Hello,

We are a children's brand selling online, and we would like you to design a toy robot on roller skates for children from 12 months. It should have light and sound, a head that turns, arms that stay where they are put, and several things for small hands to spin, slide and rattle. The child pushes it along by hand. It sits in the middle of our price range, so it must feel solid, but every extra piece counts. We expect to sell 100,000 a year.

It travels in a plain parcel, so with its arms down it must fit a carton 250 mm high, 125 mm wide and 75 mm deep inside, and weigh no more than 300 g with cells. Our returns are mostly limp arms and toys that arrive silent. Each hand should carry 20 g without the arm sinking, and a press of 8 N or less, wherever it lands on the control, must start the sound.

It has to meet EN 71-1 for under-threes and EN IEC 62115. Please design for a 90 N pull on anything a child can grip, a 1 N m twist of the head, and falls from 850 mm onto a hard floor. Nothing that fits the 31.7 mm small-parts cylinder may come off. It lives indoors and gets wiped with a damp cloth.

Power is 3 V from two AAA (LR03) cells, up to 10.5 mm across and 44.5 mm long, drawing 0.4 W at most. Parents change them with a screwdriver. A cell put in backwards must do no harm, and there must be an off switch.

The maker is a toy moulder. Its presses run one colour at a time, and assembly is by hand on one line, so final assembly should build up from one side.

Kind regards

The designer's answer:

**What a toddler does to it**

The 90 N pull sets the limbs, the 850 mm fall sets the shells, and the parcel sets the outline. At an estimated 290 g, a fall brings 0.29 × 9.81 × 0.85 = 2.4 J. The twist at the neck's stop is 1 N m. An arm held level needs (20 g × 50 mm + 21 g × 18 mm) × 9.81 = 0.014 N m at the shoulder. The elbow needs about half of that.

**Where things go**

The robot stands 201 mm high on four free rollers, with a 49 mm wheelbase. The chest holds a clear spinning ball, the legs carry four loose rings, and a domed dish on the head is the push control. Speaker, lamps and main board share the head, close to the dish. The cells lie crosswise in the torso's back.

| Choice | Taken | Alternative, and why it loses |
|---|---|---|
| Cells | Torso, in a 50 mm bay | One in each foot: two doors to unscrew, and wires through both legs. In the head: about 23 g sits 64 mm higher and lifts the centre of mass about 5 mm |
| Hips | Fixed | Posable: a 10 N press on the head's front edge, 25 mm ahead of the hips, asks 0.125 N m of each; an arm's click peaks near 0.06 |
| Dish guide | Two bearings that span 18 mm | The 2.1 mm collar alone: a press 11 mm off the axis at friction 0.2 gives 2 × 0.2 × 11/2.1 = 2.1; above 1 it jams |
| Clicks | Two leaves on opposite sides | One leaf pushes its wheel through the 0.15 mm play and loses over a quarter of its 0.55 mm preload |

**Arms that stay up**

Each shoulder journal carries a twelve-notch wheel, so the arm clicks every 30°. An acetal leaf 1.6 × 4 mm and 15.5 mm long has a rate of 3 × 2,700 × 1.37/15.5³ = 3.0 N/mm, so each nose presses with 1.6 N. On the 42° notch flanks, two noses hold about 0.03 N m without friction and about 0.04 with it, against the 0.014 needed. The neck uses the same spring.

The elbow turns on a 4 mm steel rivet. Its shoulder takes the setting force, so riveting can't clamp the joint. An O-ring squeezed from 1.5 to 1.2 mm gives the friction, estimated at 0.03 N m.

The elbow's lug is solid, 18 × 6.9 mm, and the forearm's hub is 8.2 mm thick. A sideways 90 N at the claw's tip sets both: it acts 52 mm from the lug's root and 40 mm from the rivet. A 5.9 mm lug would see 90 × 52/104 = 45 MPa, and a 6.2 mm hub, cut by the rivet's well and the O-ring's bore, 90 × 40/61 = 59, against about 42 for ABS at yield; both could take a set. At their full thickness the lug sees 45 × (5.9/6.9)² = 33 MPa and the hub 59 × (6.2/8.2)² = 34. Solid ABS this thick can sink or hold voids, so the first mouldings must be cut open at the elbow.

**A head that can't wind up its wires**

The supply wires run down a hollow neck post, so the head stops at 45° each way. A quarter-circle lug lands flat on a torso rib, 3.8 × 2.1 mm at a radius of 12.5 mm. At 1 N m that is 80 N on 8 mm², or 10 MPa. The bore is just under 10 mm at its narrow end and passes the two-pin plug, 5.8 × 4.5 mm, so the lead is made up beforehand.

**A dish that works from its rim**

The spring's rate is about 0.29 N/mm. When the key closes, 1.3 mm down, the spring gives 1.5 N and the key 1.5 N. Pressed straight down at the rim, 11 mm off the axis, friction raises that 3.0 N to 3.0/(1 − 0.24) = 3.9 N. After 2 mm the dish's base lands on the head's collar, so a blow goes into the shell.

The dish is a low dome, because a push on an upright face wouldn't work the key. It rises 5.4 mm above the collar on a radius of 14.1 mm, so its steepest slope, at the rim, is 52°. A push square to the surface points at the dome's centre, which lies between the two bearings, so only its sideways part makes friction. At the rim the key then needs 3.0/(0.62 − 0.2 × 0.79) = 6.5 N. A fingertip 12 mm across, centred on the rim, can push the dish about 2 mm before it meets the collar.

**Rings, legs and skates**

The rings' 13 mm bore runs on an 11 mm leg between collars of 15.6 and 15.8 mm, with 16 mm of slide. The lower collar belongs to a separate ankle, screwed on after the rings. The rollers' 2 mm axles sit in blind seats and can't come out while the foot is closed.

A sideways 90 N at the rollers sets the leg's thickness. It acts 65 mm below the upper collar, and a 9.4 mm leg would see 90 × 65/78 = 75 MPa. That is above acetal's tensile yield, about 60, so the leg could stay bent. At 11 mm it sees 90 × 65/128 = 46 MPa, and the neck by which the hip holds it, also 11 mm, sees the most, 90 × 70/128 = 49 MPa. The end in the ankle, with half the lever, is 9.4 mm: 90 × 35/81 = 39 MPa. The room for this leg comes out of the rings' hubs, whose inner wall is 1.5 mm, so the rings needn't be wider between the legs.

**Cells, sound and wiring**

Two ribs 4.2 mm apart stand before each plus contact. A pip of at most 3.8 mm passes them; the flat minus end, at least 4.3 mm, doesn't, so a reversed cell makes no circuit. A resettable fuse is to protect the lead; like the chip and resistors, it isn't in the model yet.

The 8 ohm speaker has 4.7 ohm in series. At half duty it takes 3²/12.7/2 = 0.35 W, which leaves 0.05 W for lamps and chip. Keyed plugs join the supply, sound and key leads to their boards; the supply and sound leads have loops long enough to open the shells.

**Materials and processes**

At 100,000 a year, moulds pay for nearly everything. With one colour per press, each colour is its own piece. Most bearings are split at the shells' seam, so they leave the mould in its direction of opening.

| Pieces | Material | Process, and what it asks |
|---|---|---|
| Head, torso, cup, door, arms, feet, dish, carrier, clamp, switch cap | ABS | Injection moulding; mostly 1.8 to 2 mm walls, drafted |
| Ball halves | Clear ABS | Injection moulding, polished; a ridge to melt in the weld |
| Reflectors | ABS | Injection moulding, then chrome plating |
| Lenses, eye centres, ears | PC | Injection moulding; eye gates on hidden flanges |
| Click springs, dish guide, legs, ankles, rollers | Acetal | Injection moulding; spring and low-friction faces |
| Neck post, click wheels | PA6 | Injection moulding; runs against acetal |
| Rings | PP | Injection moulding, parted round the rim |
| Cell contacts, bridge | Steel DC01, nickel-plated | Stamping; flat blanks with dimples |
| Elbow rivets | Steel C10C, nickel-plated | Cold heading |
| Cell springs; dish spring | Spring steel; stainless 304 | Coiling |
| Ball insert; ear washers and speaker pad | Card; foam | Die cutting |
| Three boards | FR4 | Etching and soldering |

Screws, axles, O-rings, speaker, switch, rubber key, lamps and plugs are bought.

**Building it from behind**

Ball, arms, legs and head are made as groups; the head can be tested alone. The torso front lies face down and takes the ball, click springs and cup, then legs, head and arms, then the wired back and four screws. Every piece enters from behind; the head's lead is plugged in by hand as the back is brought up. In service only the battery door opens, by one captive screw.

**Against the brief**

- Carton: met; 201 high, about 117 wide and 65 mm deep with the arms down, in 250 × 125 × 75.
- Mass, 300 g: estimated at 290 g with cells, which leaves only 10 g; to be weighed.
- 20 g per hand: shoulder met when new, about 0.03 N m against 0.014; the acetal's relaxation and the elbow's friction are to be tested. Acetal can lose half its preload in time, leaving 0.015, so the 0.55 mm may have to rise.
- Press, 8 N: met by the sums if friction is 0.2, with 3.9 N straight down at the rim and 6.5 N square to the surface there; to be tested, since ABS slides on ABS in the collar. Above 0.31 the press exceeds 8 N, and the dish needs a lubricated grade.
- 90 N pull: met by the sums at the elbow, 34 MPa against about 42, and at the leg, 49 against about 60; to be tested. Not shown at the shoulder, where a sideways pull at the claw puts 90 × (63 + 16)/16 = 440 N on the arm's screw, nor at the ears, dish and rings; all must be worked out.
- 1 N m at the neck: met, 10 MPa on the stop against about 42.
- 850 mm fall: to be tested. The ball is the foremost point, so a fall on the face goes through its cup. The cup's screw ears may take a set, so their load must be calculated and their 2 mm thickened if they yield.
- Small parts: nothing comes off by hand; to be confirmed after the pulls and falls.
- 3 V, 0.4 W: the sound takes 0.35 W; the total is to be measured, and the lamps' resistors must keep lamps and chip to 15 mA.
- Cells: LR03 fit; tool-opened door and reversed-cell protection met, if the mould holds the ribs' 0.1 mm margin.
- Off switch: met, at the back of the head.
- Silent arrivals: not shown; packed toys must be dropped, then tried.
- Damp cloth: the shells have no seals; to be tested, with a film speaker cone, not paper.
- EN 71-1 and EN IEC 62115: to be tested, including tipping on the short wheelbase.
- One-sided final assembly and single-colour moulding: met.
- Price: not costed; the 115 pieces, cells included, must be priced.

design.py (build123d, millimetres) builds the pieces and their assembly, and ends with product, the parts list, where each made piece names the folder of its shop programs. Its other words: bodies: what moves as one, the first standing still; joins: how the copies of a body hold; joints: a tree, each at 0 in the pose drawn; stops: copies that meet at the end of a range; followers: pushed along until they touch; rolls: how it runs on the floor; springs: their two ends; cables: drawn only; order: each copy with the way it comes from, and how far; show: about six seconds of the product at work; along: threaded on before the wire is fixed; bends: pressed aside as the other moves; yearly: how many are made in a year; spec: the ratings, loads, sizes and flows of such a product; tools: tool points with their payload. Part 1 of 3:

FILE: design.py
"""Toddler light-and-sound robot on roller skates: moulded shells, posed by hand."""
import functools
import math

from build123d import *


# ---------------------------------------------------------------- general
FRONT, REAR = -1, 1  # the way along y in which a shell bulges
LEFT, RIGHT = 1, -1  # the robot's own sides, along x
WALL = 2
DRAFT = 0.6
BEVEL = 0.1  # draft on the faces of a flange that is parted along its axis
PLAY = 0.15  # on the radius of a running journal
PRESS = 0.08  # interference of a press fit
LIP, LIP_HEIGHT = 1, 1.4  # step joint of the shells
SCREW, SCREW_LENGTH, SHORT_SCREW_LENGTH, SHELL_SCREW_LENGTH = 2.3, 8, 6, 14  # thread-forming
PILOT, CLEAR, BOSS = 1.9, 2.6, 4.8  # holes and boss for that screw
WELL, TUBE = 4.9, 7.3  # the well in which its head lies, and the tube round it
TUBE_REACH = 5  # by which a rear shell's tubes reach across the seam to the front shell's bosses
WIRE_D, FORK = 1, (3.6, 2)  # hook-up wire, and the slotted rib that grips two of them
FIT, LEAD_IN = 0.1, 0.4  # across a seat that doesn't move, and the chamfer at its mouth
PLUG_PITCH, SOCKET_SIZE, SOCKET_OFFSET, PLUG_TOP = 2, (4.5, 6), 0.55, 8  # JST PH

# ---------------------------------------------------------------- axes and pose
EYE_Z = 173.5  # origin of the head
BALL_Z, BALL_Y = 115, -15.5  # the torso's origin lies at the ball's height
NECK_Z = 146.3
SHOULDER_X, SHOULDER_Z, SHOULDER_RISE = 37, 128, 7
UPPER_ARM = 23
FOOT_X, ANKLE_Z, LEG_SPLAY = 27.3, 37.5, 8.5
ELBOW_RANGE = 90
NECK_RANGE, EAR_RANGE, DISH_TRAVEL = 45, 30, 2
SHOULDER_REST = 6  # the click nearest to hanging
SHOULDER_POSE = {LEFT: SHOULDER_REST, RIGHT: SHOULDER_REST + 30}  # forward from hanging, one click apart
ELBOW_POSE = {LEFT: 6, RIGHT: 73}
BALL_POSE = -20

# ---------------------------------------------------------------- head
# A form is: rows (distance from the seam, half width, top, bottom), arcs (side radius, height of its centre, top radius,
# bottom radius), corner radius, crown (depth, radius across, radius upright, height of its apex), edge radius.
HEAD_ROWS = ((0, 34.4, 19.8, -26.4), (13, 33.9, 19.4, -25.4), (28, 32.6, 18.4, -22))
HEAD_ARCS, HEAD_CORNER, HEAD_EDGE = (170, 0, 200, 86), 6, 3
HEAD_CROWN = {FRONT: (26, 70, 220, -2), REAR: (24.4, 100, 220, -2)}
EYE_X, EYE_Y, EYE_TURN, EYE_D, HALO_SLOPE = 15.5, -21.9, 13, 24, 33
NOSE_Z, NOSE_D, NOSE_Y = -8.3, 5.4, -27
COLLAR_D, COLLAR_BORE, COLLAR_TOP, COLLAR_FLOOR, COLLAR_CEILING = 30.6, 22.7, 22.3, 19.9, 17.8
NECK_D = 30.6
EAR_SEAT_D, EAR_X = 26.8, 35.6
HEAD_SCREWS = [(s * x, z) for s in (-1, 1) for x, z in ((25.3, 12.3), (24.8, -13))]
HEAD_FLOOR = -23  # the pad on which the neck post's flange lies

LENS_SEAT, LENS_FLANGE, LENS_FLANGE_D, LENS_BORE, LENS_RISE = -1.2, 1.2, 25.8, 20.8, 3.2  # along the eye's axis
LENS_RIDGES, RIDGE_PITCH = 3, 1.3
MIRROR_WALL, MIRROR_BACK, MIRROR_RINGS = 1.1, -7.4, 3
PUPIL_D, PUPIL_TOP, PUPIL_FLANGE_D = 10, -0.6, 12.4
CARRIER_Y, CARRIER_WALL, CARRIER_WIDTH, CARRIER_BOTTOM, HEAD_FORK = -11.8, 1.5, 43, -20.6, (-5.6, -0.2, -18.6)
CARRIER_SCREWS = [(0, 11.6), (0, -14)]
BOARD_Y, BOARD_Z, BOARD_SIZE, BOARD_THICK = -9.3, -6.5, (42, 20), 1.2
BOARD_SCREWS, BOARD_NOTCH = [(-17, -12), (17, -12)], (6, 11)
LAMP_X, LAMP_LIFT = 13.8, 2.3
GUIDE_Z, GUIDE_SIZE, BUSH_D, BUSH_END, SPRING_SPIGOT = 6.2, (29, 20.2), 9.2, 1.5, (11.6, 1.6)  # the lower bearing of the dish's stem
RAIL_END, RAIL_WALL, RAIL_LIP, RAIL_TOP = 7.5, 1.5, 2.3, GUIDE_Z + WALL + 1.5  # the carrier's rails for that guide
STEM_END, STEM_PILOT, STEM_SCREW_HEAD = BUSH_END - 0.1, 18, (7.4, 0.6, 2.2)  # a washer head: diameter, flange and height
KEY_BOARD_SIZE, KEY_BOARD_Y, KEY_BOARD_THICK, KEY_SCREW_X = (25, 15), 2.2, 1, 9
KEY_BASE, KEY_BASE_THICK, KEY_D, KEY_TOP_D, KEY_HEIGHT, KEY_PEG, KEY_PEG_AT = (12, 10), 0.9, 8, 4.6, 4.7, 1.5, (4.6, 3.2)
KEY_TRAVEL, KEY_GAP, KEY_PEG_GRIP = 1.2, 0.1, 0.2  # the rest of the dish's travel squeezes the key onto its combs
KEY_BOARD_Z = STEM_END - STEM_SCREW_HEAD[2] - KEY_GAP - KEY_HEIGHT - KEY_BOARD_THICK
SPEAKER_Y, SPEAKER_Z, GRILLE_RINGS, GRILLE_PITCH, GRILLE_HOLE = 20, -2, 3, 3.5, 1.8
PAD_D, PAD_THICK, PAD_Y = 12, 3, 13  # foam, squeezed by a third between the clamp and the speaker's magnet
CLAMP_Y, CLAMP_WALL, CLAMP_PILOT = 10.3, 1.5, (7.6, 1.8)
CLAMP_SCREWS = [(s * 13.6, SPEAKER_Z + s * 13.6) for s in (-1, 1)]
SWITCH_X, SWITCH_PAD_Y, SWITCH_KNOB, SWITCH_PLATE = 22, 17.8, (3.9, 5, 4.6), (7, 11.4, 1.1)
SWITCH_SPARE = 0.8  # by which the cap's slot is longer than the switch's travel needs

DISH_D, DISH_EDGE, DISH_TOP = 22.2, 2.4, 7.8  # a low dome that starts level with the collar's top; heights from the collar's floor
DISH_NECK_D, DISH_FLANGE_D, DISH_CUP_D, DISH_CUP_TOP, DISH_STEM_D = 17.6, 19.6, 14.4, 3.4, 5.6
DISH_SPRING = {"wire": 0.7, "outer": 13.4, "active_coils": 3.5, "free_length": 19, "fitted_length": COLLAR_FLOOR + DISH_CUP_TOP - GUIDE_Z - WALL}

EAR_D, EAR_RIM, EAR_HUB, EAR_LENGTH = 28, 2.4, (15.6, 12), 11.6  # lengths from the seat
ANTENNA_ROOT, ANTENNA_TIP, ANTENNA_BALL = (4.5, 6), (8.6, 23.2), 9.5
ANTENNA_BLADE, ANTENNA_RIB = ((8, 4), (4.2, 3.8)), ((3.2, 10.6), (2.2, 4.6))  # width and depth, at the root and at the tip
EAR_JOURNAL, EAR_BORE, EAR_FLANGE_D, EAR_FLANGE, EAR_LUG = 9, 5, 14, (-6.8, -4.4), (6, 10)
WASHER_D, WASHER_THICK, WASHER_LEGS = 15.4, 1.5, 4.5  # foam, squeezed by a third between the ear's flange and the wall

# ---------------------------------------------------------------- torso
TORSO_ROWS = ((0, 34, 29.6, -28.6), (14, 33.6, 29.1, -28.3), (30, 32.6, 27.6, -27.4))
TORSO_ARCS, TORSO_CORNER, TORSO_EDGE = (300, -22, 450, 150), 7.5, 3.5
BACK_Y = 21.5
TORSO_CROWN = {FRONT: (27.6, 88, 98, 2.5), REAR: (BACK_Y, 0, 0, 0)}
BROW_AT, BROW_SLOPE = (-25.6, 23.8), 47  # the facet along the top of the chest
CHEST_D, CHEST_RIM_Y = 38.4, -24.4
VENT_AT, VENT_PITCH, VENT_SIZE, VENT_DEPTH = (20.3, 20.8), 3.1, (7.8, 1.9), 0.6
BOLT_AT, BOLT_FLATS, BOLT_HEAD, RELIEF = (20.2, -19.2), 7.6, 5.6, 0.7
PIPE_BEND, PIPE_WIDTH = 14, 2
BELT_Y, BELT_Z, BELT_D, BELT_LENGTH, BELT_BEADS = -22, -24.9, 5.2, 15, 6
SOCKET_D = 31.6
HIP_D, HIP_TOP_D, HIP_AT, HIP_HEIGHT = 24, 21, 39.2, 15  # along the leg, from the ankle
HIP_FLOOR = 1.5 * WALL
PELVIS_Z, PELVIS_D, PELVIS_SAG = -23.6, 27, 2.6
TORSO_SCREWS = [(s * x, z) for s in (-1, 1) for x, z in ((17, 21), (12, -22.3))]
TORSO_CEILING = 27.7  # the inner face that the neck post bears on

BALL_D, BALL_WALL, BALL_GAP = 36, 2.1, 1
TRUNNION_D, TRUNNION_END, INSERT_D, INSERT_THICK, BALL_STEP = 4, 22, 33.4, 0.5, 1.2
BALL_KEY, DIRECTOR = (2.4, 17.7), (0.5, 0.3)  # width and reach of the keys that clock the halves; base and height of the ridge that melts in the weld
CUP_WALL, CUP_SCREWS, CUP_EAR, CUP_FORK = 1.8, [(s * 21.6, -s * 12.4) for s in (-1, 1)], 8, (11.5, 6.4, 4)
CUP_GUSSET = 7  # height of the wall round each of the cup's screws

TEETH, WHEEL_D, NOTCH_DEPTH, NOTCH_FLANK = 12, 16, 1, 42
LEAF_THICK, LEAF_WIDTH, LEAF_TIP, LEAF_PRELOAD, YOKE_THICK = 1.6, 4, 2.4, 0.55, 2.4  # a click spring is two leaves on a yoke
PAWL_HEIGHT, PAWL_R, PAWL_FLANK = 1.2, 0.8, 35  # the nose at the end of a leaf
PAWL_AT = WHEEL_D / 2 - NOTCH_DEPTH + PAWL_R / math.sin(math.radians(NOTCH_FLANK))  # its centre, seated in a notch
LEAF_AT = PAWL_AT - PAWL_R + PAWL_HEIGHT + LEAF_THICK / 2 - LEAF_PRELOAD
POST_D, POST_BORE, POST_KEY, POST_WHEEL = 16, 10, 14, 4.4
POST_HEAD, POST_FLANGE = (23, 1.8), (20, 2.9)  # diameter and thickness of its flanges in the head and in the torso
POST_LUG_R, POST_LUG_DROP, POST_STOP = 14.4, 0.8, 3.8  # a sector on the lower flange, and the width of the ribs that it meets
POST_UNDER = TORSO_CEILING - PLAY - POST_FLANGE[1]

CELL_D, CELL_LENGTH = 10.3, 44.3  # IEC LR03 (AAA), 10.5 x 44.5 at most
CELL_Y, CELL_PITCH, BAY_Z = 13.8, 11.4, -5.3
BAY_SIZE, BAY_FLOOR, BAY_WALL = (50, 22.6), 8.4, 1.4
CONTACT_THICK, CONTACT_WIDTH, TAG_WIDTH, TAG_PIN, TAG_HOLE, TAG_SLOT = 0.4, 10, 3.4, (1.2, 2.4), 1.5, 1.2
PIP_GAP = 4.2  # between the ribs before a plus contact: an LR03's pip is 3.8 across at most, and its minus end 4.3 at least
PIP_RIB, PIP_RELIEF = (1, (BAY_SIZE[1] - CELL_PITCH - PIP_GAP) / 2), 1.1
DIMPLE_D, DIMPLE_HEIGHT, TAB_FOLD = 1.8, 0.6, 1.2  # a dimple meets a cell's pip or centres a spring; the bridge's tab is folded under the bay
CELL_SPRING = {"wire": 0.4, "outer": 3.8, "active_coils": 5, "free_length": 7.5, "fitted_length": BAY_SIZE[0] - 2 * CONTACT_THICK - DIMPLE_HEIGHT - CELL_LENGTH}  # its end coil bears on the flat of an LR03's minus end
SUPPLY_BOARD_AT, SUPPLY_BOARD_SIZE, SUPPLY_BOARD_PADS = (21.2, 4.6), (12.4, 17), [(16.6, -6), (16.6, 6), (25, 0)]  # before the bay, on the contacts' pins
DOOR_SIZE, DOOR_THICK, DOOR_SCREW_Z, DOOR_EAR, DOOR_WELL = (52.2, 26.2), 1.6, 13.4, 11, (8.4, 5.6, 3.6)
DOOR_TAB_X, DOOR_TAB = 20.5, (6, 2, 1.2)
DOOR_SCREW, DOOR_SCREW_LENGTH, NUT_FLATS, NUT_HEIGHT = 2.5, 6, 5, 2  # ISO 7045 M2.5 in an ISO 4032 nut
NUT_Y, RETAINER, RETAINER_ROOM = 15.5, (5, 0.5), (5.6, 0.8)  # a nylon washer on the thread keeps the screw in the door
DOOR_Y = BACK_Y - DOOR_THICK
CONTACT_HEIGHT = DOOR_Y - BAY_FLOOR - 0.2

# ---------------------------------------------------------------- arms (heights along the shoulder's axis, from the socket)
DRUM_D, DRUM_FACE_D, DRUM_HEIGHT, DRUM_DIMPLE, PLATE_AT = 35.4, 23, 14, (18, 0.7), (0.3, 2.9)
PLATE_RIBS, PLATE_RIB = (3.9, 8.1), (1.8, 7.5)  # from the elbow's lug past the journal
JOURNAL_D, JOURNAL_FLATS, JOURNAL_END, WHEEL_AT = 9, 6.6, -10.8, (-12.2, -7.4)
ARM_SCREW, ARM_SCREW_LENGTH, ARM_PILOT, ARM_CLEAR, LEG_SCREW_LENGTH = 2.6, 22, 2.1, 3, 10
ELBOW_D, LUG_WIDTH, LUG_TOP, HUB_AT = 17, 18, 7.2, (7.4, 15.6)
CLAW_AT, CLAW_LEAN = (1, 14.4), 2.5  # the forearm's outer face falls from the hub to the jaws
DRUM_FLAT = UPPER_ARM - ELBOW_D / 2 - 0.6  # the drum is flattened where the forearm swings
RIVET_D, RIVET_HEAD, RIVET_WELL, RIVET_WASHER = 4, (6.6, 1.1), (7.2, 1.2), (7, 3.2, 0.5)  # the washer is ISO 7089 M3
RIVET_AT = HUB_AT[1] - RIVET_WELL[1]
RIVET_GRIP = RIVET_AT - PLATE_AT[0] - RIVET_WELL[1]  # the shoulder, which stands on the washer and leaves the hub its end play
RIVET_TAIL, RIVET_BORE, RIVET_ROLL = (3, 2.1), (2.1, 1.9), (4.5, 0.6)  # the hollow tail, before and after it is rolled
FRICTION_CORD, FRICTION_SEAT = 1.5, (6.4, 2)  # an O-ring on the rivet, and the bore in the hub that squeezes it by a fifth
WRIST, CLAW = (7.3, -10.4), ((17.2, -18.4, 9), (17.2, -33.6, 11), (4.4, -38.6))  # half of the outline, from the elbow
GRIP_CENTRE, GRIP_SIZE, GRIP_CORNER = 27.4, (23, 15.6), 6
CLAW_TIP, CLAW_SLIT = 40, 1.6
CLAW_WALL, CLAW_GROOVE = 1.7, (1, 1.2)  # round the pocket in the claw's inner side, which runs on along the jaws as a groove: rim and depth
CLAW_RIB, CLAW_RIB_ANGLES, CLAW_RIB_FILLET = 1.6, (5, 35, 65), 0.9  # ribs across the pocket, under the groove, keep a jaw from twisting

# ---------------------------------------------------------------- legs, rings, feet
LEG_D, SPIGOT_D, LEG_LENGTH = 11, 9.4, 53  # the spigot is the leg's end in the ankle
LOWER_COLLAR, UPPER_COLLAR = (15.8, 1.6, 3.8), (15.6, 34.8, 37.4)  # diameter, from, to
LEG_NECK_D, LEG_END, LEG_FLATS, LEG_FLATS_AT, LEG_PINS_MEET = 11, -7.4, 6.8, 0.8, 11
LEG_BORE, LEG_FLANGE_D, LEG_FLANGE, HIP_KEY, LEG_KEY_AT = 4, 16.6, 2, (9.6, 14), 50.6
BUSH_NECK_D, BUSH_FLANGES, ANKLE_KEY, ANKLE_WELL, SHELF_Z, SHELF_THICK = 12.8, (14.6, 21), (12, 16), (6, 11), 28, 2.4  # the ankle, and the foot's shelf for it
SPIGOT_TAPER = (LOWER_COLLAR[2] - LEG_END) * math.tan(math.radians(DRAFT))  # on the radius of the leg's end in the ankle
RING_BORE, HUB_GROOVE, HUB_SLIT = 13, (8, 9.2, 2.4), 1.4  # the groove between the two hubs: its radii and depth
RING_HEIGHT, RING_RIM, RING_EDGE, RING_WEB, RING_WALL, RING_HUB_D = 7.2, 6.2, 2.3, 2, 2.6, 21
RING_RIDGE, CURL_STEP = (0.8, 0.7), 0.8  # width and height of the curls and ridges in the pockets
RING_POSE = {"Clover ring": -35, "Butterfly ring": 180, "Bee ring": 22, "Sun ring": -30}
SUN_RAYS = 9

ROLLER_D, ROLLER_WIDTH, WHEELBASE = 13, 11.8, 49
AXLE_D, AXLE_LENGTH = 2, 18
WINDOW_HALF, WINDOW_D, WINDOW_MOUTH = ROLLER_WIDTH / 2 + 0.2, ROLLER_D + 1.2, 12  # the room for a roller, open toward the foot's end
FOOT_WALL, SKATE_HALF, MOCK_WHEELS, MOCK_WHEEL_D, MOCK_HUB_D = 1.8, 11, 4, 9.6, 5
SKATE_ENDS, SKATE_BOTTOM, FENDER_TOP, FENDER_CROWN, SKATE_EDGE = (-32.6, 27.6), 5.2, 24.4, 3.6, 1.6
DOME = ((0, 9), (15, 9.6, 5), (18.3, 19, 20), (16.2, 30.6, 9), (7, 35.4), (0, 35.6))  # the boot, radius and height
DOME_Y, DOME_STRETCH = 1.5, 1.35
TOE_CAP = ((-1, -27.6, 14, 9.6, 31.6), (5.5, -27.1, 13.6, 9.8, 31.2), (10.6, -25.6, 12.6, 10.4, 30.4), (14.2, -23.2, 11, 11.6, 29.1), (16.6, -19.6, 8.6, 13.6, 27), (18, -13.6, 5, 16.8, 23.8))  # x, front, back, bottom, top
ANKLE_D, ANKLE_TOP, FENDER_Z = 19, 37.8, 9.8
ANKLE_UNDER = ANKLE_TOP - FOOT_WALL - 0.2  # the underside of the boot's collar
FOOT_SCREWS, FOOT_PILOTS = [(-18, 20.2), (17.5, 20.2)], (13.4, 11.4)

UP = (Align.CENTER, Align.CENTER, Align.MIN)
DOWN = (Align.CENTER, Align.CENTER, Align.MAX)
CUT, KEEP = Mode.SUBTRACT, Mode.INTERSECT


# ================================================================ sketches, planes and features
def slope(degrees):
    return math.tan(math.radians(degrees))


def polar(r, degrees):
    return r * math.cos(math.radians(degrees)), r * math.sin(math.radians(degrees))


def polygon(points):
    """A sketch through corners (a, b), or (a, b, radius) where one is rounded."""
    corners = [p[:2] for p in points]
    area = sum(a[0] * b[1] - a[1] * b[0] for a, b in zip(corners, corners[1:] + corners[:1]))
    with BuildSketch() as sketch:
        Polygon(*(corners if area > 0 else corners[::-1]), align=None)
        for a, b, radius in (p for p in points if len(p) > 2):
            fillet(sketch.vertices().sort_by_distance((a, b, 0))[0], radius)
    return sketch.sketch


def oblong(width, height, corner=0):
    with BuildSketch() as sketch:
        RectangleRounded(width, height, corner) if corner else Rectangle(width, height)
    return sketch.sketch


def facing(x, y, z, side):
    """The plane at a point that looks along y, toward that side."""
    return Plane((x, y, z), (1, 0, 0), (0, side, 0))


def in_seam(origin, axis, side):
    """The plane square to an axis that lies in the shells' seam."""
    return Plane(origin, (0, -side, 0), axis)


def turn(points, plane=Plane.XY, mode=Mode.ADD):
    """Revolves corners (radius, height) about the plane's normal."""
    revolve(Plane(plane.origin, plane.x_dir, -plane.y_dir) * polygon(points), Axis(plane.origin, plane.z_dir), mode=mode)


def post(plane, d, depth, mode=Mode.ADD, draft=DRAFT):
    """A round post or hole from the plane on, which widens by its draft."""
    with Locations(plane):
        Cone(d / 2, d / 2 + depth * slope(draft), depth, align=UP, mode=mode) if draft else Cylinder(d / 2, depth, align=UP, mode=mode)


def rib(plane, width, height, depth, mode=Mode.ADD, draft=DRAFT, corner=0):
    """A rib, pad or pocket from the plane on, which widens by its draft."""
    grow = depth * slope(draft)
    loft([plane * oblong(width, height, corner), plane.offset(depth) * oblong(width + 2 * grow, height + 2 * grow, corner and corner + grow)], ruled=True, mode=mode)


def shoulder_plane(hand):
    """On the socket's face, in the torso: z is the shoulder's axis, and the arm hangs toward -y."""
    out, up = polar(1, SHOULDER_RISE)
    return Plane((hand * SHOULDER_X, 0, SHOULDER_Z - BALL_Z), (0, hand, 0), (hand * out, 0, up))


def leg_plane(hand):
    """At the ankle, in the torso: z runs up the leg and x points outward."""
    up, out = polar(1, LEG_SPLAY)
    return Plane((hand * FOOT_X, 0, ANKLE_Z - BALL_Z), (hand * up, 0, out), (-hand * out, 0, up))


def eye_plane(hand):
    """At the eye's rim, in the head: z is the line of sight."""
    ahead, out = polar(1, EYE_TURN)
    return Plane((hand * EYE_X, EYE_Y, 0), (ahead, hand * out, 0), (hand * out, -ahead, 0))


def spring_planes():
    """The three click springs, in the torso: z is the wheel's axis, and the yoke lies ahead, toward +y."""
    wheels = [Plane.XY.offset(POST_UNDER - 0.3), *(shoulder_plane(hand).offset(WHEEL_AT[0] + 0.2 + LEAF_WIDTH) for hand in (LEFT, RIGHT))]
    return [Plane(p.origin, Vector(0, FRONT, 0).cross(p.z_dir), p.z_dir).offset(-LEAF_WIDTH / 2) for p in wheels]


def yoke_planes():
    """At the mouths of the pockets for their yokes, looking ahead."""
    return [Plane(p.origin + (0, BALL_Y, 0), p.x_dir, (0, FRONT, 0)) for p in spring_planes()]


def vee(apex, flank, depth, radius):
    """A rounded V on the y axis, from its apex on, with its flanks at that angle to the axis."""
    return polygon([(0, apex, radius), (depth * slope(flank), apex + depth), (-depth * slope(flank), apex + depth)])


def key_outline(size, grow=0):
    """A rectangular key or its seat, with draft from the middle of each side."""
    a, b = (size[0] + grow) / 2, (size[1] + grow) / 2
    x, y = a - b * slope(DRAFT), b - a * slope(DRAFT)
    return polygon([(a, 0), (x, y, 0.8), (0, b), (-x, y, 0.8), (-a, 0), (-x, -y, 0.8), (0, -b), (x, -y, 0.8)])


def lead_in(plane, width, height=None):
    """Chamfers the mouth of a hole or pocket that runs on from the plane."""
    mouth = Plane(plane.offset(LEAD_IN).origin, plane.x_dir, -plane.z_dir)
    rib(mouth, width, height, LEAD_IN, CUT, 45) if height else post(mouth, width, LEAD_IN, CUT, 45)


def outline(half, top, bottom, arcs, corner, inset):
    """A shell seen from the front: four arcs with rounded corners."""
    side_r, side_z, top_r, bottom_r = arcs
    with BuildSketch() as sketch:
        Rectangle(4 * half, 4 * half)
        for centre, radius, seam in (((half - side_r, side_z), side_r, 180), ((side_r - half, side_z), side_r, 0), ((0, top - top_r), top_r, 0), ((0, bottom + bottom_r), bottom_r, 0)):
            with Locations(Location(centre, seam)):
                Circle(radius - inset, mode=KEEP)
        fillet(sketch.vertices(), corner - inset)
    return sketch.sketch


@functools.cache
def crown(depth, across, upright, apex, inset=0):
    """All that lies behind a front which is curved both ways."""
    with BuildPart() as dome:
        with BuildSketch():
            with BuildLine():
                arc = CenterArc((0, across - depth), across - inset, -140, 100)
                Polyline(arc @ 0, ((arc @ 0).X, depth), ((arc @ 1).X, depth), arc @ 1)
            make_face()
        revolve(axis=Axis((0, upright - depth, apex), (1, 0, 0)))
    return dome.part.rotate(Axis((0, upright - depth, apex), (1, 0, 0)), 180)


def pillow(rows, arcs, corner, face, edge, side, inset):
    """Half of the head or torso, from the seam to its face; with an inset, the room in it."""
    with BuildPart() as form:
        loft([Plane.XZ.offset(y) * outline(*row, arcs, corner, inset) for y, *row in rows])
        if face[1]:
            add(crown(*face, inset), mode=KEEP)
        else:
            split(bisect_by=Plane.XZ.offset(face[0] - inset), keep=Keep.BOTTOM)
        fillet(form.faces().sort_by(Axis.Y)[0].edges(), edge - inset)
        if side == REAR:
            mirror(about=Plane.XZ, mode=Mode.REPLACE)
    return form.part


def step_joint(rows, arcs, corner, side):
    """The rear shell's lip, or the front shell's rebate for it."""
    outer, inner = (WALL - LIP + 0.05, WALL) if side == REAR else (WALL - LIP - 0.05, WALL + 0.3)
    band = outline(*rows[0][1:], arcs, corner, outer) - outline(*rows[0][1:], arcs, corner, inner)
    extrude(Plane.XZ * band, LIP_HEIGHT if side == REAR else LIP_HEIGHT + 0.2, dir=(0, -1, 0), mode=Mode.ADD if side == REAR else CUT)


def screw_bosses(places, side, reach, tight):
    """Takes the front shell's bosses or the rear shell's tubes out of its room, each with a rib to the wall; tubes that stand tight to it are joined fully."""
    for x, z in places:
        seam = facing(x, 0, z, side)
        start = seam.offset(TUBE_REACH) if side == FRONT else seam
        post(start, BOSS if side == FRONT else TUBE, reach, CUT)
        rib(facing(x, start.origin.Y, z + math.copysign(5, z), side).offset(LIP_HEIGHT + 0.2), 5 if side == REAR and (x, z) in tight else 1.2, 8, reach, CUT)


def screw_holes(places, side, pilot_depth):
    """Pilot holes in the front shell's bosses; noses, clearance holes and wells on the rear shell's tubes."""
    for x, z in places:
        joint = facing(x, -TUBE_REACH, z, side)
        if side == FRONT:
            post(joint, PILOT, pilot_depth, CUT, -DRAFT)
        else:
            post(joint, BOSS, TUBE_REACH)
            post(joint, CLEAR, TUBE_REACH + WALL, CUT)
            post(joint.offset(TUBE_REACH + WALL), WELL, 30, CUT)


def wire_fork(tip, length):
    """A slotted rib that runs from the plane at its tip to a wall; the wires pass it along the plane's y."""
    rib(tip, *FORK, length)
    rib(tip, WIRE_D - FIT, 2 * FORK[1], 2.5 * WIRE_D, CUT, -DRAFT)


def cut_at_seam(side):
    split(bisect_by=facing(0, 0, 0, side), keep=Keep.TOP)


# ================================================================ head
@functools.cache
def head_form(side, inset=0):
    return pillow(HEAD_ROWS, HEAD_ARCS, HEAD_CORNER, HEAD_CROWN[side], HEAD_EDGE, side, inset)


def head_room(side):
    """The room in a head shell, less its bosses, ribs and seats."""
    reach = HEAD_CROWN[side][0]
    stop = EAR_LUG[1] * math.sin(math.radians(EAR_RANGE)) + EAR_LUG[0] / 2 * math.cos(math.radians(EAR_RANGE))
    with BuildPart() as room:
        add(head_form(side, WALL))
        screw_bosses(HEAD_SCREWS, side, reach, tight=HEAD_SCREWS)
        for hand in (LEFT, RIGHT):
            rib(facing(hand * (EAR_X + EAR_FLANGE[1]), side * stop, 3.2 - EAR_LUG[1], side), 4.8, 2.6, reach, CUT)  # stops the ear's lug
        rib(facing(0, 0, HEAD_FLOOR - WALL - BEVEL, side).offset(LIP_HEIGHT + 0.2), POST_HEAD[0] + 3, 2 * WALL, reach, CUT)  # the pad for the neck post
        if side == FRONT:
            for hand in (LEFT, RIGHT):
                turn([(0, LENS_SEAT), (LENS_FLANGE_D / 2 + 0.3, LENS_SEAT), (LENS_FLANGE_D / 2 + 1.8, WALL), (0, WALL)], eye_plane(hand), CUT)
            for x, z in CARRIER_SCREWS:
                post(facing(x, CARRIER_Y, z, side), BOSS, reach, CUT)
        else:
            rim, hole = SPEAKER_D / 2 + PLAY, SPEAKER_D / 2 - SPEAKER_RIM
            turn([(hole, 0), (rim, 0), (rim, -1.7), (rim + 1.2, -1.7), (rim + 1.3, 6), (hole - 0.1, 6)], facing(0, SPEAKER_Y, SPEAKER_Z, side), CUT)
            for x, z in CLAMP_SCREWS:
                post(facing(x, CLAMP_Y + CLAMP_WALL, z, side), BOSS, reach, CUT)
            rib(facing(SWITCH_X, SWITCH_PAD_Y, 0, side), SWITCH_PLATE[0] + 1.4, SWITCH_PLATE[1] + SLIDE_SWITCH_TRAVEL + 1, reach, CUT, corner=1)
    return room.part


def head_shell(side):
    """What both head shells have: collar, neck, ear seats, the half bearings in the seam, lip and screw holes."""
    upright, neck = in_seam((0, 0, 0), (0, 0, 1), side), NECK_Z - EYE_Z
    ears = [in_seam((hand * EAR_X, 0, 0), (hand, 0, 0), side) for hand in (LEFT, RIGHT)]
    with BuildPart() as shell:
        add(head_form(side))
        turn([(0, COLLAR_CEILING), (COLLAR_D / 2, COLLAR_CEILING), (COLLAR_D / 2, COLLAR_TOP - 0.2, 2.2), (0, COLLAR_TOP + 0.6)], upright)
        turn([(0, neck - 0.2), (NECK_D / 2, neck + 0.4, 0.5), (NECK_D / 2, neck + 5), (0, neck + 5)], upright)
        for ear in ears:
            turn([(0, -4), (EAR_SEAT_D / 2, -4), (EAR_SEAT_D / 2, -0.4, 0.4), (0, 0.1)], ear)
        cut_at_seam(side)
        add(head_room(side), mode=CUT)
        step_joint(HEAD_ROWS, HEAD_ARCS, HEAD_CORNER, side)
        neck_r, flange_r, base_r = DISH_NECK_D / 2 + PLAY, DISH_FLANGE_D / 2 + 0.4, COLLAR_BORE / 2
        turn([(0, COLLAR_CEILING - 1), (flange_r, COLLAR_CEILING - 1), (flange_r, COLLAR_CEILING - BEVEL), (neck_r, COLLAR_CEILING), (neck_r, COLLAR_FLOOR),
              (base_r, COLLAR_FLOOR + BEVEL), (base_r, COLLAR_TOP + 1), (0, COLLAR_TOP + 1)], upright, CUT)  # the dish's bearing
        extrude(Plane.XY.offset(HEAD_FLOOR) * key_outline((POST_KEY, POST_KEY), FIT), -5, mode=CUT)  # keys the neck post
        for ear in ears:
            post(ear.offset(EAR_FLANGE[1]), EAR_JOURNAL + 2 * PLAY, 5, CUT, 0)
        screw_holes(HEAD_SCREWS, side, 13.6)
    return shell.part


def make_head_front():
    with BuildPart() as front:
        add(head_shell(FRONT))
        for hand in (LEFT, RIGHT):
            turn([(0, -0.5), (EYE_D / 2 - 1, -0.5), (EYE_D / 2 + 5, 5 * slope(HALO_SLOPE)), (EYE_D / 2 + 5, 5), (0, 5)], eye_plane(hand), CUT)  # dished ring
            post(facing(hand * (EYE_X - 0.15), EYE_Y + 4.5, 0, FRONT), EYE_D, 10, CUT, 0)
        turn([(0, -2), (NOSE_D / 2, -2), (NOSE_D / 2, 0, 0.8), (0, 0.2)], facing(0, NOSE_Y, NOSE_Z, FRONT))
        for x, z in CARRIER_SCREWS:
            post(facing(x, CARRIER_Y, z, FRONT), PILOT, 11, CUT, -DRAFT)
    return front.part


def grille():
    """Sound holes in rings."""
    with BuildSketch() as holes:
        Circle(GRILLE_HOLE / 2)
        for k in range(1, GRILLE_RINGS + 1):
            with PolarLocations(k * GRILLE_PITCH, 6 * k):
                Circle(GRILLE_HOLE / 2)
    return holes.sketch


def make_head_rear():
    with BuildPart() as rear:
        add(head_shell(REAR))
        extrude(facing(0, SPEAKER_Y, SPEAKER_Z, REAR) * grille(), 6, mode=CUT)
        for x, z in CLAMP_SCREWS:
            post(facing(x, CLAMP_Y + CLAMP_WALL, z, REAR), PILOT, 8.6, CUT, -DRAFT)
        pad = facing(SWITCH_X, SWITCH_PAD_Y, 0, REAR)
        rib(pad, SWITCH_KNOB[0] + 0.4, SWITCH_KNOB[1] + SLIDE_SWITCH_TRAVEL + SWITCH_SPARE, WALL, CUT, 0)
        rib(pad.offset(1.7), SWITCH_KNOB[0] + 3, SWITCH_KNOB[1] + SLIDE_SWITCH_TRAVEL + 3, 5, CUT, 8, 1.5)  # room for a fingertip
    return rear.part


def make_eye_lens():
    r, bore, back = EYE_D / 2 - 0.3, LENS_BORE / 2, LENS_SEAT - LENS_FLANGE
    ridges = [p for k in range(LENS_RIDGES) for p in ((bore - k * RIDGE_PITCH, -0.5 + 0.55 * k), (bore - (k + 1) * RIDGE_PITCH + 0.1, -0.9 + 0.55 * k))]
    with BuildPart() as lens:
        with BuildSketch(Plane.XZ):
            with BuildLine():
                steps = Polyline((r, 0.1), (r, LENS_SEAT), (LENS_FLANGE_D / 2, LENS_SEAT), (LENS_FLANGE_D / 2, back), (bore, back), *ridges, (bore - LENS_RIDGES * RIDGE_PITCH, 0.7))
                TangentArc((0, LENS_RISE - 1.6), steps @ 1, tangent=(1, 0))
                TangentArc((0, LENS_RISE), steps @ 0, tangent=(1, 0))
                Line((0, LENS_RISE - 1.6), (0, LENS_RISE))
            make_face()
        revolve(axis=Axis.Z)
    return lens.part


def make_reflector():
    top, spigot, hole = LENS_SEAT - LENS_FLANGE, LENS_BORE / 2 - 0.1, PUPIL_D / 2 + 0.1
    mouth, floor = spigot - MIRROR_WALL, MIRROR_BACK + MIRROR_WALL
    tread, riser = (mouth - hole - 1) / MIRROR_RINGS, (top - 0.3 - floor) / MIRROR_RINGS
    rings = [p for k in range(MIRROR_RINGS) for p in ((mouth - k * tread, top - 0.3 - (k + 0.5) * riser), (mouth - (k + 1) * tread + 0.05, top - 0.3 - (k + 1) * riser))]
    with BuildPart() as reflector:
        turn([(hole, MIRROR_BACK), (hole + 2, MIRROR_BACK), (spigot + 0.7, top - MIRROR_WALL), (LENS_FLANGE_D / 2, top - MIRROR_WALL), (LENS_FLANGE_D / 2, top), (spigot, top),
              (spigot, top + 0.7), (mouth + 0.05, top + 0.7), *rings, (hole, floor)])
    return reflector.part


def make_eye_centre():
    r, back = PUPIL_D / 2, MIRROR_BACK - MIRROR_WALL
    with BuildPart() as centre:
        turn([(0, PUPIL_TOP), (r - 0.1, PUPIL_TOP, r - 0.8), (r, MIRROR_BACK), (PUPIL_FLANGE_D / 2, MIRROR_BACK), (PUPIL_FLANGE_D / 2, back), (r - 1.2, back),
              (r - 1.3, PUPIL_TOP - 1.2, r - 2), (0, PUPIL_TOP - 1.2)])
    return centre.part


def make_eye_carrier():
    back, top = CARRIER_Y + CARRIER_WALL, RAIL_TOP + 0.5
    rails, length = facing(0, back, GUIDE_Z + WALL / 2, REAR), RAIL_END - back
    with BuildPart() as channel:
        rib(rails, GUIDE_SIZE[0] + 2 * RAIL_WALL + 0.4, WALL + 2 * RAIL_WALL + 0.2, length, draft=-DRAFT)
        rib(rails, GUIDE_SIZE[0] + FIT, WALL, length, CUT)
        rib(rails, GUIDE_SIZE[0] - 2 * RAIL_LIP, 4 * WALL, length, CUT)
        lead_in(facing(0, RAIL_END, GUIDE_Z + WALL / 2, FRONT), GUIDE_SIZE[0] + 0.3, WALL + 0.2)
    with BuildPart() as carrier:
        with BuildSketch(Plane.XZ.offset(-back)):
            with Locations((0, (top + CARRIER_BOTTOM) / 2)):
                RectangleRounded(CARRIER_WIDTH, top - CARRIER_BOTTOM, 3)
            with Locations((0, CARRIER_SCREWS[0][1] - 3)):
                SlotCenterToCenter(6, 5.6, rotation=90)
            for x, y, pins in SOCKETS.values():  # room for the sockets' pins
                with Locations((-x, y + BOARD_Z)):
                    SlotCenterToCenter((pins - 1) * PLUG_PITCH, 2.4, mode=CUT)
        extrude(amount=CARRIER_WALL)
        for hand in (LEFT, RIGHT):  # rings that press the eyes into the face
            post(facing(hand * LAMP_X, CARRIER_Y - 4.5, 0, REAR), PUPIL_FLANGE_D - 0.4, 4.5)
            post(eye_plane(hand).offset(MIRROR_BACK - MIRROR_WALL), PUPIL_FLANGE_D + 2, 5, CUT, 0)
            post(facing(hand * LAMP_X, CARRIER_Y - 5, 0, REAR), PUPIL_D - 1.6, 7, CUT)
        for x, z in BOARD_SCREWS:
            post(facing(x, BOARD_Y - 6, z, REAR), BOSS, 6)
            post(facing(x, BOARD_Y, z, FRONT), PILOT, 6, CUT, -DRAFT)
        for x, z in CARRIER_SCREWS:
            post(facing(x, back, z, FRONT), CLEAR, CARRIER_WALL, CUT, 0)
        add(channel.part)
        wire_fork(Plane(HEAD_FORK, (0, 0, 1), (0, FRONT, 0)), HEAD_FORK[1] - back)
    return carrier.part


def make_dish_guide():
    """Carries the lower bearing of the dish's stem, the seat of its spring, and the key board."""
    seat, board, (spigot, high) = GUIDE_Z + WALL, KEY_BOARD_Z + KEY_BOARD_THICK, SPRING_SPIGOT
    with BuildPart() as guide:
        extrude(Plane.XY.offset(GUIDE_Z) * oblong(*GUIDE_SIZE, 1.5), WALL)
        post(Plane.XY.offset(BUSH_END), BUSH_D, GUIDE_Z - BUSH_END)
        turn([(BUSH_D / 2, seat), (spigot / 2, seat), (spigot / 2, seat + high - LEAD_IN), (spigot / 2 - LEAD_IN, seat + high), (BUSH_D / 2, seat + high)])
        post(Plane.XY.offset(BUSH_END), DISH_STEM_D + 2 * PLAY, seat - BUSH_END, CUT)
        lead_in(Plane((0, 0, seat), (1, 0, 0), (0, 0, -1)), DISH_STEM_D + 2 * PLAY)
        for hand in (LEFT, RIGHT):
            foot = Plane((hand * KEY_SCREW_X, 0, board))
            post(foot, BOSS, GUIDE_Z - board)
            post(foot, PILOT, seat - board, CUT)
    return guide.part


def make_main_board():
    with BuildPart() as board:
        with BuildSketch():
            RectangleRounded(*BOARD_SIZE, 2)
            with Locations((0, -BOARD_SIZE[1] / 2)):
                RectangleRounded(*BOARD_NOTCH, 1, mode=CUT)  # round the carrier's screw
            for (x, y), d in main_board_holes():
                with Locations((x, y)):
                    Circle(d / 2, mode=CUT)
        extrude(amount=BOARD_THICK)
    return board.part


def make_key_board():
    with BuildPart() as board:
        with BuildSketch():
            with Locations((0, KEY_BOARD_Y)):
                RectangleRounded(*KEY_BOARD_SIZE, 1)
            for (x, y), d in key_board_holes():
                with Locations((x, y)):
                    Circle(d / 2, mode=CUT)
        extrude(amount=KEY_BOARD_THICK)
    return board.part


def make_speaker_clamp():
    """Speaker and switch are fitted to it and wired before it goes into the head."""
    back, r = CLAMP_Y + CLAMP_WALL, SPEAKER_D / 2
    pocket, seat, deep = (SLIDE_SWITCH_W - PRESS, SLIDE_SWITCH_L - PRESS), facing(SWITCH_X, back, 0, REAR), 3.2
    terminals, slot = SPEAKER_Z - SPEAKER_TERMINALS_AT, SPEAKER_TERMINALS_W + 0.3
    with BuildPart() as clamp:
        with BuildSketch(Plane.XZ.offset(-back)):
            with Locations((0, SPEAKER_Z)):
                Circle(r + 0.5)
                SlotCenterToCenter(math.dist(*CLAMP_SCREWS), CLAMP_PILOT[0], rotation=45)
            with Locations((SWITCH_X - 6, 0)):
                RectangleRounded(pocket[0] + 15, pocket[1] + 3, 1)
            with Locations(*CLAMP_SCREWS):
                Circle(CLEAR / 2, mode=CUT)
            with Locations((0, terminals + 0.3)):
                Rectangle(slot - 0.4, 3, mode=CUT)  # for the speaker's wires
            with Locations((SWITCH_X, 0)):
                Rectangle(1.8, pocket[1], mode=CUT)  # for the switch's pins
        extrude(amount=CLAMP_WALL)
        post(facing(0, PAD_Y, SPEAKER_Z, FRONT), PAD_D + 1, PAD_Y - back)
        press = SPEAKER_Y - SPEAKER_RIM_H - 0.7 - back
        turn([(r - 1.8, 0), (r - 0.1, 0), (r - 0.2, press), (r - 1.7, press)], facing(0, back, SPEAKER_Z, REAR))  # stands just clear of the speaker's rim, and backs it against a knock
        for hand in (LEFT, RIGHT):  # ribs that clock the speaker by its terminal board
            rib(facing(hand * (slot / 2 + 0.65), back, terminals - 1, REAR), 1.3, 5, SPEAKER_Y - SPEAKER_TRAY - 0.6 - back, draft=-DRAFT)
        for x, z in CLAMP_SCREWS:  # pilots that go over the head's bosses
            (outer, high), bore = CLAMP_PILOT, (BOSS + FIT) / 2
            turn([(bore, 0), (outer / 2 - 0.1, 0), (outer / 2 - 0.1, high), (bore + LEAD_IN, high), (bore, high - LEAD_IN)], facing(x, back, z, REAR))
        rib(seat, pocket[0] + 2.8, pocket[1] + 2.8, deep, draft=-DRAFT)
        rib(seat, *pocket, deep, CUT, 0)
        lead_in(facing(SWITCH_X, back + deep, 0, FRONT), *pocket)
    return clamp.part


def make_speaker_pad():
    with BuildPart() as pad:
        Cylinder(PAD_D / 2, PAD_THICK, align=UP)
    return pad.part


def make_switch_cap():
    with BuildPart() as cap:
        Box(*SWITCH_PLATE, align=DOWN)
        rib(Plane.XY, *SWITCH_KNOB, draft=-1, corner=0.6)
        chamfer(cap.edges().group_by(Axis.Z)[-1], LEAD_IN)
        socket, size = Plane.XY.offset(-SWITCH_PLATE[2]), (SLIDE_SWITCH_LEVER_Y - PRESS, SLIDE_SWITCH_LEVER_X - PRESS)
        rib(socket, *size, SLIDE_SWITCH_LEVER, CUT, 0)
        lead_in(socket, *size)
    return cap.part


def make_dish():
    """A low dome without upright faces, so that a press anywhere on it works the key."""
    edge, neck, flange = DISH_D / 2, DISH_NECK_D / 2, COLLAR_CEILING - COLLAR_FLOOR
    stem_end, cup, roof = STEM_END - COLLAR_FLOOR, DISH_CUP_D / 2, DISH_TOP - WALL
    with BuildPart() as dish:
        with BuildSketch(Plane.XZ):
            with BuildLine():
                foot = Polyline((0, flange - 1.6), (cup, flange - 1.6), (DISH_FLANGE_D / 2, flange - 1.6 + BEVEL), (DISH_FLANGE_D / 2, flange - BEVEL), (neck, flange),
                                (neck, DISH_TRAVEL), (edge, DISH_TRAVEL + BEVEL), (edge, DISH_EDGE))
                dome = TangentArc((0, DISH_TOP), foot @ 1, tangent=(1, 0))
                Line(dome @ 0, foot @ 0)
            make_face()
        revolve(axis=Axis.Z)
        turn([(cup - 0.1, DISH_CUP_TOP), (cup, flange - 1.6), (0, flange - 1.6), (0, roof), (DISH_STEM_D / 2, roof), (cup - 1.4, DISH_CUP_TOP)], mode=CUT)  # cup for the spring, cored up under the dome
        post(Plane.XY.offset(stem_end), DISH_STEM_D, DISH_TOP - 1 - stem_end)
        chamfer(dish.edges().group_by(Axis.Z)[0], LEAD_IN)
        post(Plane.XY.offset(stem_end), PILOT, STEM_PILOT, CUT, -DRAFT)
    return dish.part

def make_ear():
    """z points out of the head, y up, and x along the mould's pull."""
    r, (root, tip) = EAR_D / 2, EAR_HUB
    (root_z, root_y), (tip_z, tip_y) = ANTENNA_ROOT, ANTENNA_TIP
    stalk = Plane((0, root_y, root_z), (1, 0, 0), (0, tip_y - root_y, tip_z - root_z))
    length = math.dist(ANTENNA_ROOT, ANTENNA_TIP)
    diamond = lambda w, t: polygon([(0, w / 2), (t / 2, w / 2 - 0.2, 0.7), (t / 2, 0.2 - w / 2, 0.7), (0, -w / 2), (-t / 2, 0.2 - w / 2, 0.7), (-t / 2, w / 2 - 0.2, 0.7)])
    with BuildPart() as ear:
        turn([(0, EAR_FLANGE[0] - 0.2), (EAR_FLANGE_D / 2, EAR_FLANGE[0]), (EAR_FLANGE_D / 2, EAR_FLANGE[1]), (EAR_JOURNAL / 2, EAR_FLANGE[1]), (EAR_JOURNAL / 2, -0.05),
              (r, 0.5, 0.5), (r, EAR_RIM + 0.3, 1.2), (r - 2.6, EAR_RIM + 0.5), (r - 3.6, EAR_RIM + 1.6, 1), (root / 2, EAR_RIM + 2.2), (tip / 2 + 0.4, EAR_LENGTH - 0.3, 2), (0, EAR_LENGTH + 0.1)])
        with Locations((0, 1 - EAR_LUG[1] / 2 - EAR_JOURNAL / 4, sum(EAR_FLANGE) / 2)):
            Box(EAR_LUG[0], EAR_LUG[1] - EAR_JOURNAL / 2 + 2, EAR_FLANGE[1] - EAR_FLANGE[0])
        for low, high in (ANTENNA_BLADE, ANTENNA_RIB):
            loft([stalk * diamond(*low), stalk.offset(length) * diamond(*high)], ruled=True)
        ball = ANTENNA_BALL / 2
        turn([(0, -1.8), (ball - 1.8, -1.9), (ball - 1.5, -3), (ball - 0.3, -3, 1), (ball, 0), (ball - 0.3, 3, 1), (ball - 1.5, 3), (ball - 1.8, 1.9), (0, 1.8)], Plane((0, tip_y, tip_z), (0, 1, 0), (1, 0, 0)))
        for way in (-1, 1):  # cored from the front and the back
            flank = Plane((way * (r - 1), 0, 0), (0, 0, 1), (-way, 0, 0))
            extrude(flank * polygon([(EAR_RIM + 1.4, -6), (EAR_LENGTH - 1.8, -4.2, 0.8), (EAR_LENGTH - 1.8, 4.2, 0.8), (EAR_RIM + 1.4, 6)]), r - 2, taper=1, mode=CUT)
            post(Plane((way * 1.85, tip_y, tip_z), (0, 1, 0), (way, 0, 0)), ANTENNA_BALL - 3.7, 2, CUT, 12)
        post(Plane.XY.offset(EAR_FLANGE[0] - 1), EAR_BORE, EAR_RIM + 0.6 - EAR_FLANGE[0], CUT, -DRAFT)
    return ear.part


def washer_corners():
    """A horseshoe that slips over the ear's journal from the side."""
    outer, inner = WASHER_D / 2, EAR_JOURNAL / 2 + 0.1
    leg = [(outer, -outer, outer - 0.1), (outer, WASHER_LEGS, 1), (inner, WASHER_LEGS, 1), (inner, -inner, inner - 0.1)]
    return [*leg, *((-x, y, r) for x, y, r in leg[::-1])]


def make_ear_washer():
    with BuildPart() as washer:
        extrude(polygon(washer_corners()), WASHER_THICK)
    return washer.part


def flatted(d, flats):
    """A circle with two flats that look along y."""
    with BuildSketch() as sketch:
        Circle(d / 2)
        Rectangle(2 * d, flats, mode=KEEP)
    return sketch.sketch


def click_teeth():
    with BuildSketch() as teeth:
        Circle(WHEEL_D / 2)
        with PolarLocations(0, TEETH):
            add(vee(WHEEL_D / 2 - NOTCH_DEPTH, NOTCH_FLANK, 1.5 * NOTCH_DEPTH, 0.5), mode=CUT)
        fillet([v for v in teeth.vertices() if math.hypot(v.X, v.Y) > WHEEL_D / 2 - 0.01], 0.25)
    return teeth.sketch


def make_neck_post():
    """Origin in the gap between head and torso."""
    top, low = HEAD_FLOOR + EYE_Z - NECK_Z, POST_UNDER + BALL_Z - NECK_Z
    high, r, head, flange = low + POST_FLANGE[1], POST_D / 2, POST_HEAD[0] / 2, POST_FLANGE[0] / 2
    lug = polygon([(r + 1, low + BEVEL), (POST_LUG_R, low + 2 * BEVEL), (POST_LUG_R, high - POST_LUG_DROP), (r + 1, high - POST_LUG_DROP + BEVEL)])
    with BuildPart() as neck:
        turn([(0, top - BEVEL), (head, top + BEVEL), (head, top + POST_HEAD[1] - BEVEL), (POST_BORE / 2 + 1, top + POST_HEAD[1]), (0, top + POST_HEAD[1])])
        extrude(key_outline((POST_KEY, POST_KEY)), top + POST_HEAD[1] / 2)
        turn([(0, low), (r + 0.5, low), (flange, low + BEVEL / 2), (flange, high - BEVEL / 2), (r, high), (r, 0), (0, 0)])
        revolve(Plane.XZ.rotated((0, 0, NECK_RANGE)) * lug, Axis.Z, 180 - 2 * NECK_RANGE)  # either flank stops in the torso's seam
        extrude(Plane.XY.offset(low) * click_teeth(), -POST_WHEEL)
        post(Plane.XY.offset(low - POST_WHEEL), POST_BORE + 0.6, top - low + POST_WHEEL + 2 * POST_HEAD[1], CUT, -1.2)
    return neck.part


# ================================================================ torso
@functools.cache
def torso_form(side, inset=0):
    with BuildPart() as form:
        add(pillow(TORSO_ROWS, TORSO_ARCS, TORSO_CORNER, TORSO_CROWN[side], TORSO_EDGE, side, inset))
        if side == FRONT:
            ahead, up = polar(1, BROW_SLOPE)
            split(bisect_by=Plane((0, *BROW_AT), (1, 0, 0), (0, -ahead, up)).offset(-inset), keep=Keep.BOTTOM)
    return form.part


@functools.cache
def torso_bulges(side, inset=0):
    """Shoulder sockets, hips and the pelvis between them."""
    with BuildPart() as bulges:
        with BuildSketch(Plane.XY.offset(PELVIS_Z)):
            with BuildLine():
                belly = SagittaArc((-20, PELVIS_D / 2 - PELVIS_SAG - inset), (20, PELVIS_D / 2 - PELVIS_SAG - inset), PELVIS_SAG)
                Polyline(belly @ 0, (-20, 0), (20, 0), belly @ 1)
            make_face()
        revolve(axis=Axis((0, 0, PELVIS_Z), (1, 0, 0)))
        for hand in (LEFT, RIGHT):
            shoulder, hip = shoulder_plane(hand), leg_plane(hand).offset(HIP_AT)
            r = SOCKET_D / 2 - inset
            turn([(0, -13), (r, -13), (r, -0.4 - inset, 1), (0, 0.1 - inset)], in_seam(shoulder.origin, shoulder.z_dir, side))
            floor = inset and HIP_FLOOR
            turn([(0, floor - 0.2), (HIP_D / 2 + 0.4 - inset, floor + 0.3, 3.4 - inset), (HIP_TOP_D / 2 - inset, HIP_HEIGHT), (0, HIP_HEIGHT)], in_seam(hip.origin, hip.z_dir, side))
        cut_at_seam(side)
    return bulges.part


def door_outline(grow=0):
    with BuildSketch() as door:
        with Locations((0, BAY_Z)):
            RectangleRounded(DOOR_SIZE[0] + 2 * grow, DOOR_SIZE[1] + 2 * grow, 1.5 + grow)
        with Locations((0, DOOR_SCREW_Z - 4)):
            SlotCenterToCenter(8, DOOR_EAR + 2 * grow, rotation=90)
    return door.sketch


def torso_room(side):
    """The room in a torso shell, less its bosses, spring pockets, ball collar and cell bay."""
    reach, lower = TORSO_CROWN[side][0] + 1, [(x, z) for x, z in TORSO_SCREWS if z < 0]
    yoke = 2 * LEAF_AT + LEAF_THICK
    with BuildPart() as room:
        add(torso_form(side, WALL))
        screw_bosses(TORSO_SCREWS, side, reach, tight=lower)
        if side == FRONT:
            post(facing(0, BALL_Y, 0, side), BALL_D + 2 * (BALL_GAP + WALL), reach, CUT)
            for mouth in yoke_planes():  # frames on whose ends the click springs' yokes lie
                with BuildPart(mode=CUT):
                    rib(mouth, yoke + 2.8, LEAF_WIDTH + 3.2, reach)
                    rib(mouth, yoke - 6, LEAF_WIDTH - 0.4, reach, CUT, -DRAFT)
            for hand in (LEFT, RIGHT):
                rib(facing(hand * (POST_LUG_R - POST_STOP / 2), 0, POST_UNDER + 2, side), POST_STOP, 4, reach, CUT)  # stops the neck's lug
            for x, z in CUP_SCREWS:
                post(facing(x, BALL_Y, z, side), BOSS, reach, CUT)
                rib(Plane((0.9 * x, BALL_Y, 0.9 * z), (x, 0, z), (0, side, 0)), 3.6, 3.6, reach, CUT)
            x, z = CUP_SCREWS[0]
            rib(facing(x - 1.6, BALL_Y, z, side), 2, 3.6, reach, CUT)  # joins the upper boss to the frame beside it
        else:
            rib(facing(0, BAY_FLOOR - BAY_WALL, BAY_Z, side), BAY_SIZE[0] + 2 * BAY_WALL, BAY_SIZE[1] + 2 * BAY_WALL, reach, CUT, corner=2.2)
            for s, z in plus_ends():
                rib(facing(s * BAY_SIZE[0] / 2, BAY_FLOOR - BAY_WALL, z, side), 2 * (PIP_RELIEF + BAY_WALL), CELL_PITCH + 2 * BAY_WALL, reach, CUT, corner=1.5)
            for x, z in lower:
                rib(facing(x, BAY_FLOOR - BAY_WALL, z + TUBE / 2, side), 3.8, 2, reach, CUT)  # joins the tube to the bay
            extrude(Plane.XZ.offset(BAY_WALL - DOOR_Y) * door_outline(BAY_WALL), -3, mode=CUT)  # the door's ledge
            post(facing(0, NUT_Y - NUT_HEIGHT + 0.2, DOOR_SCREW_Z, side), NUT_FLATS + 3.6, reach, CUT)
            post(facing(0, NUT_Y, DOOR_SCREW_Z, side), DOOR_WELL[0] + 3.4, reach, CUT)
    return room.part


def torso_shell(side):
    """What both torso shells have: sockets, hips, neck, the half bearings in the seam, lip and screw holes."""
    upright, neck = in_seam((0, 0, 0), (0, 0, 1), side), NECK_Z - BALL_Z
    with BuildPart() as chambers:
        add(torso_bulges(side, WALL))
        seam = lambda y: Plane.XZ.offset(-side * y) * outline(*TORSO_ROWS[0][1:], TORSO_ARCS, TORSO_CORNER, -y * slope(DRAFT))
        loft([seam(0), seam(SOCKET_D / 2)], ruled=True, mode=CUT)
    with BuildPart() as shell:
        add(torso_form(side))
        add(torso_bulges(side))
        turn([(0, neck - 4), (NECK_D / 2, neck - 4), (NECK_D / 2, neck - 0.4, 0.5), (0, neck + 0.2)], upright)
        cut_at_seam(side)
        add(chambers.part, mode=CUT)
        add(torso_room(side), mode=CUT)
        step_joint(TORSO_ROWS, TORSO_ARCS, TORSO_CORNER, side)
        post(upright.offset(TORSO_CEILING - 1), POST_D + 2 * PLAY, 6, CUT, 0)
        rib(facing(0, -side * LIP_HEIGHT, TORSO_CEILING - 1, side), POST_FLANGE[0] + 0.6, 2, POST_FLANGE[0] / 2 + 0.3 + LIP_HEIGHT, CUT, -DRAFT)  # for the neck post's flange
        for hand in (LEFT, RIGHT):
            shoulder, leg = shoulder_plane(hand), leg_plane(hand)
            post(in_seam(shoulder.origin, shoulder.z_dir, side).offset(JOURNAL_END), JOURNAL_D + 2 * PLAY, 1 - JOURNAL_END, CUT, 0)
            post(leg.offset(HIP_AT - 1), LEG_NECK_D + FIT, 5, CUT, 0)
            extrude(leg.offset(LEG_KEY_AT - 2) * key_outline(HIP_KEY, FIT), LEG_LENGTH + 2.2 - LEG_KEY_AT, mode=CUT)  # keys the leg
        screw_holes(TORSO_SCREWS, side, 16.4)
    return shell.part


def chest_relief():
    """Two imitation nuts and the pipes from them to the belt."""
    (x, z), half = BOLT_AT, PIPE_WIDTH / 2
    with BuildSketch() as relief:
        with Locations((x, z)):
            RegularPolygon(BOLT_FLATS / 2, 6, major_radius=False, rotation=-8)
        with BuildLine():
            pipe = FilletPolyline((x - 1, z - 1), (PIPE_BEND, BELT_Z), (1, BELT_Z), radius=3)
            offset(pipe, half)
        make_face()
        mirror(about=Plane.YZ)
    return relief.sketch
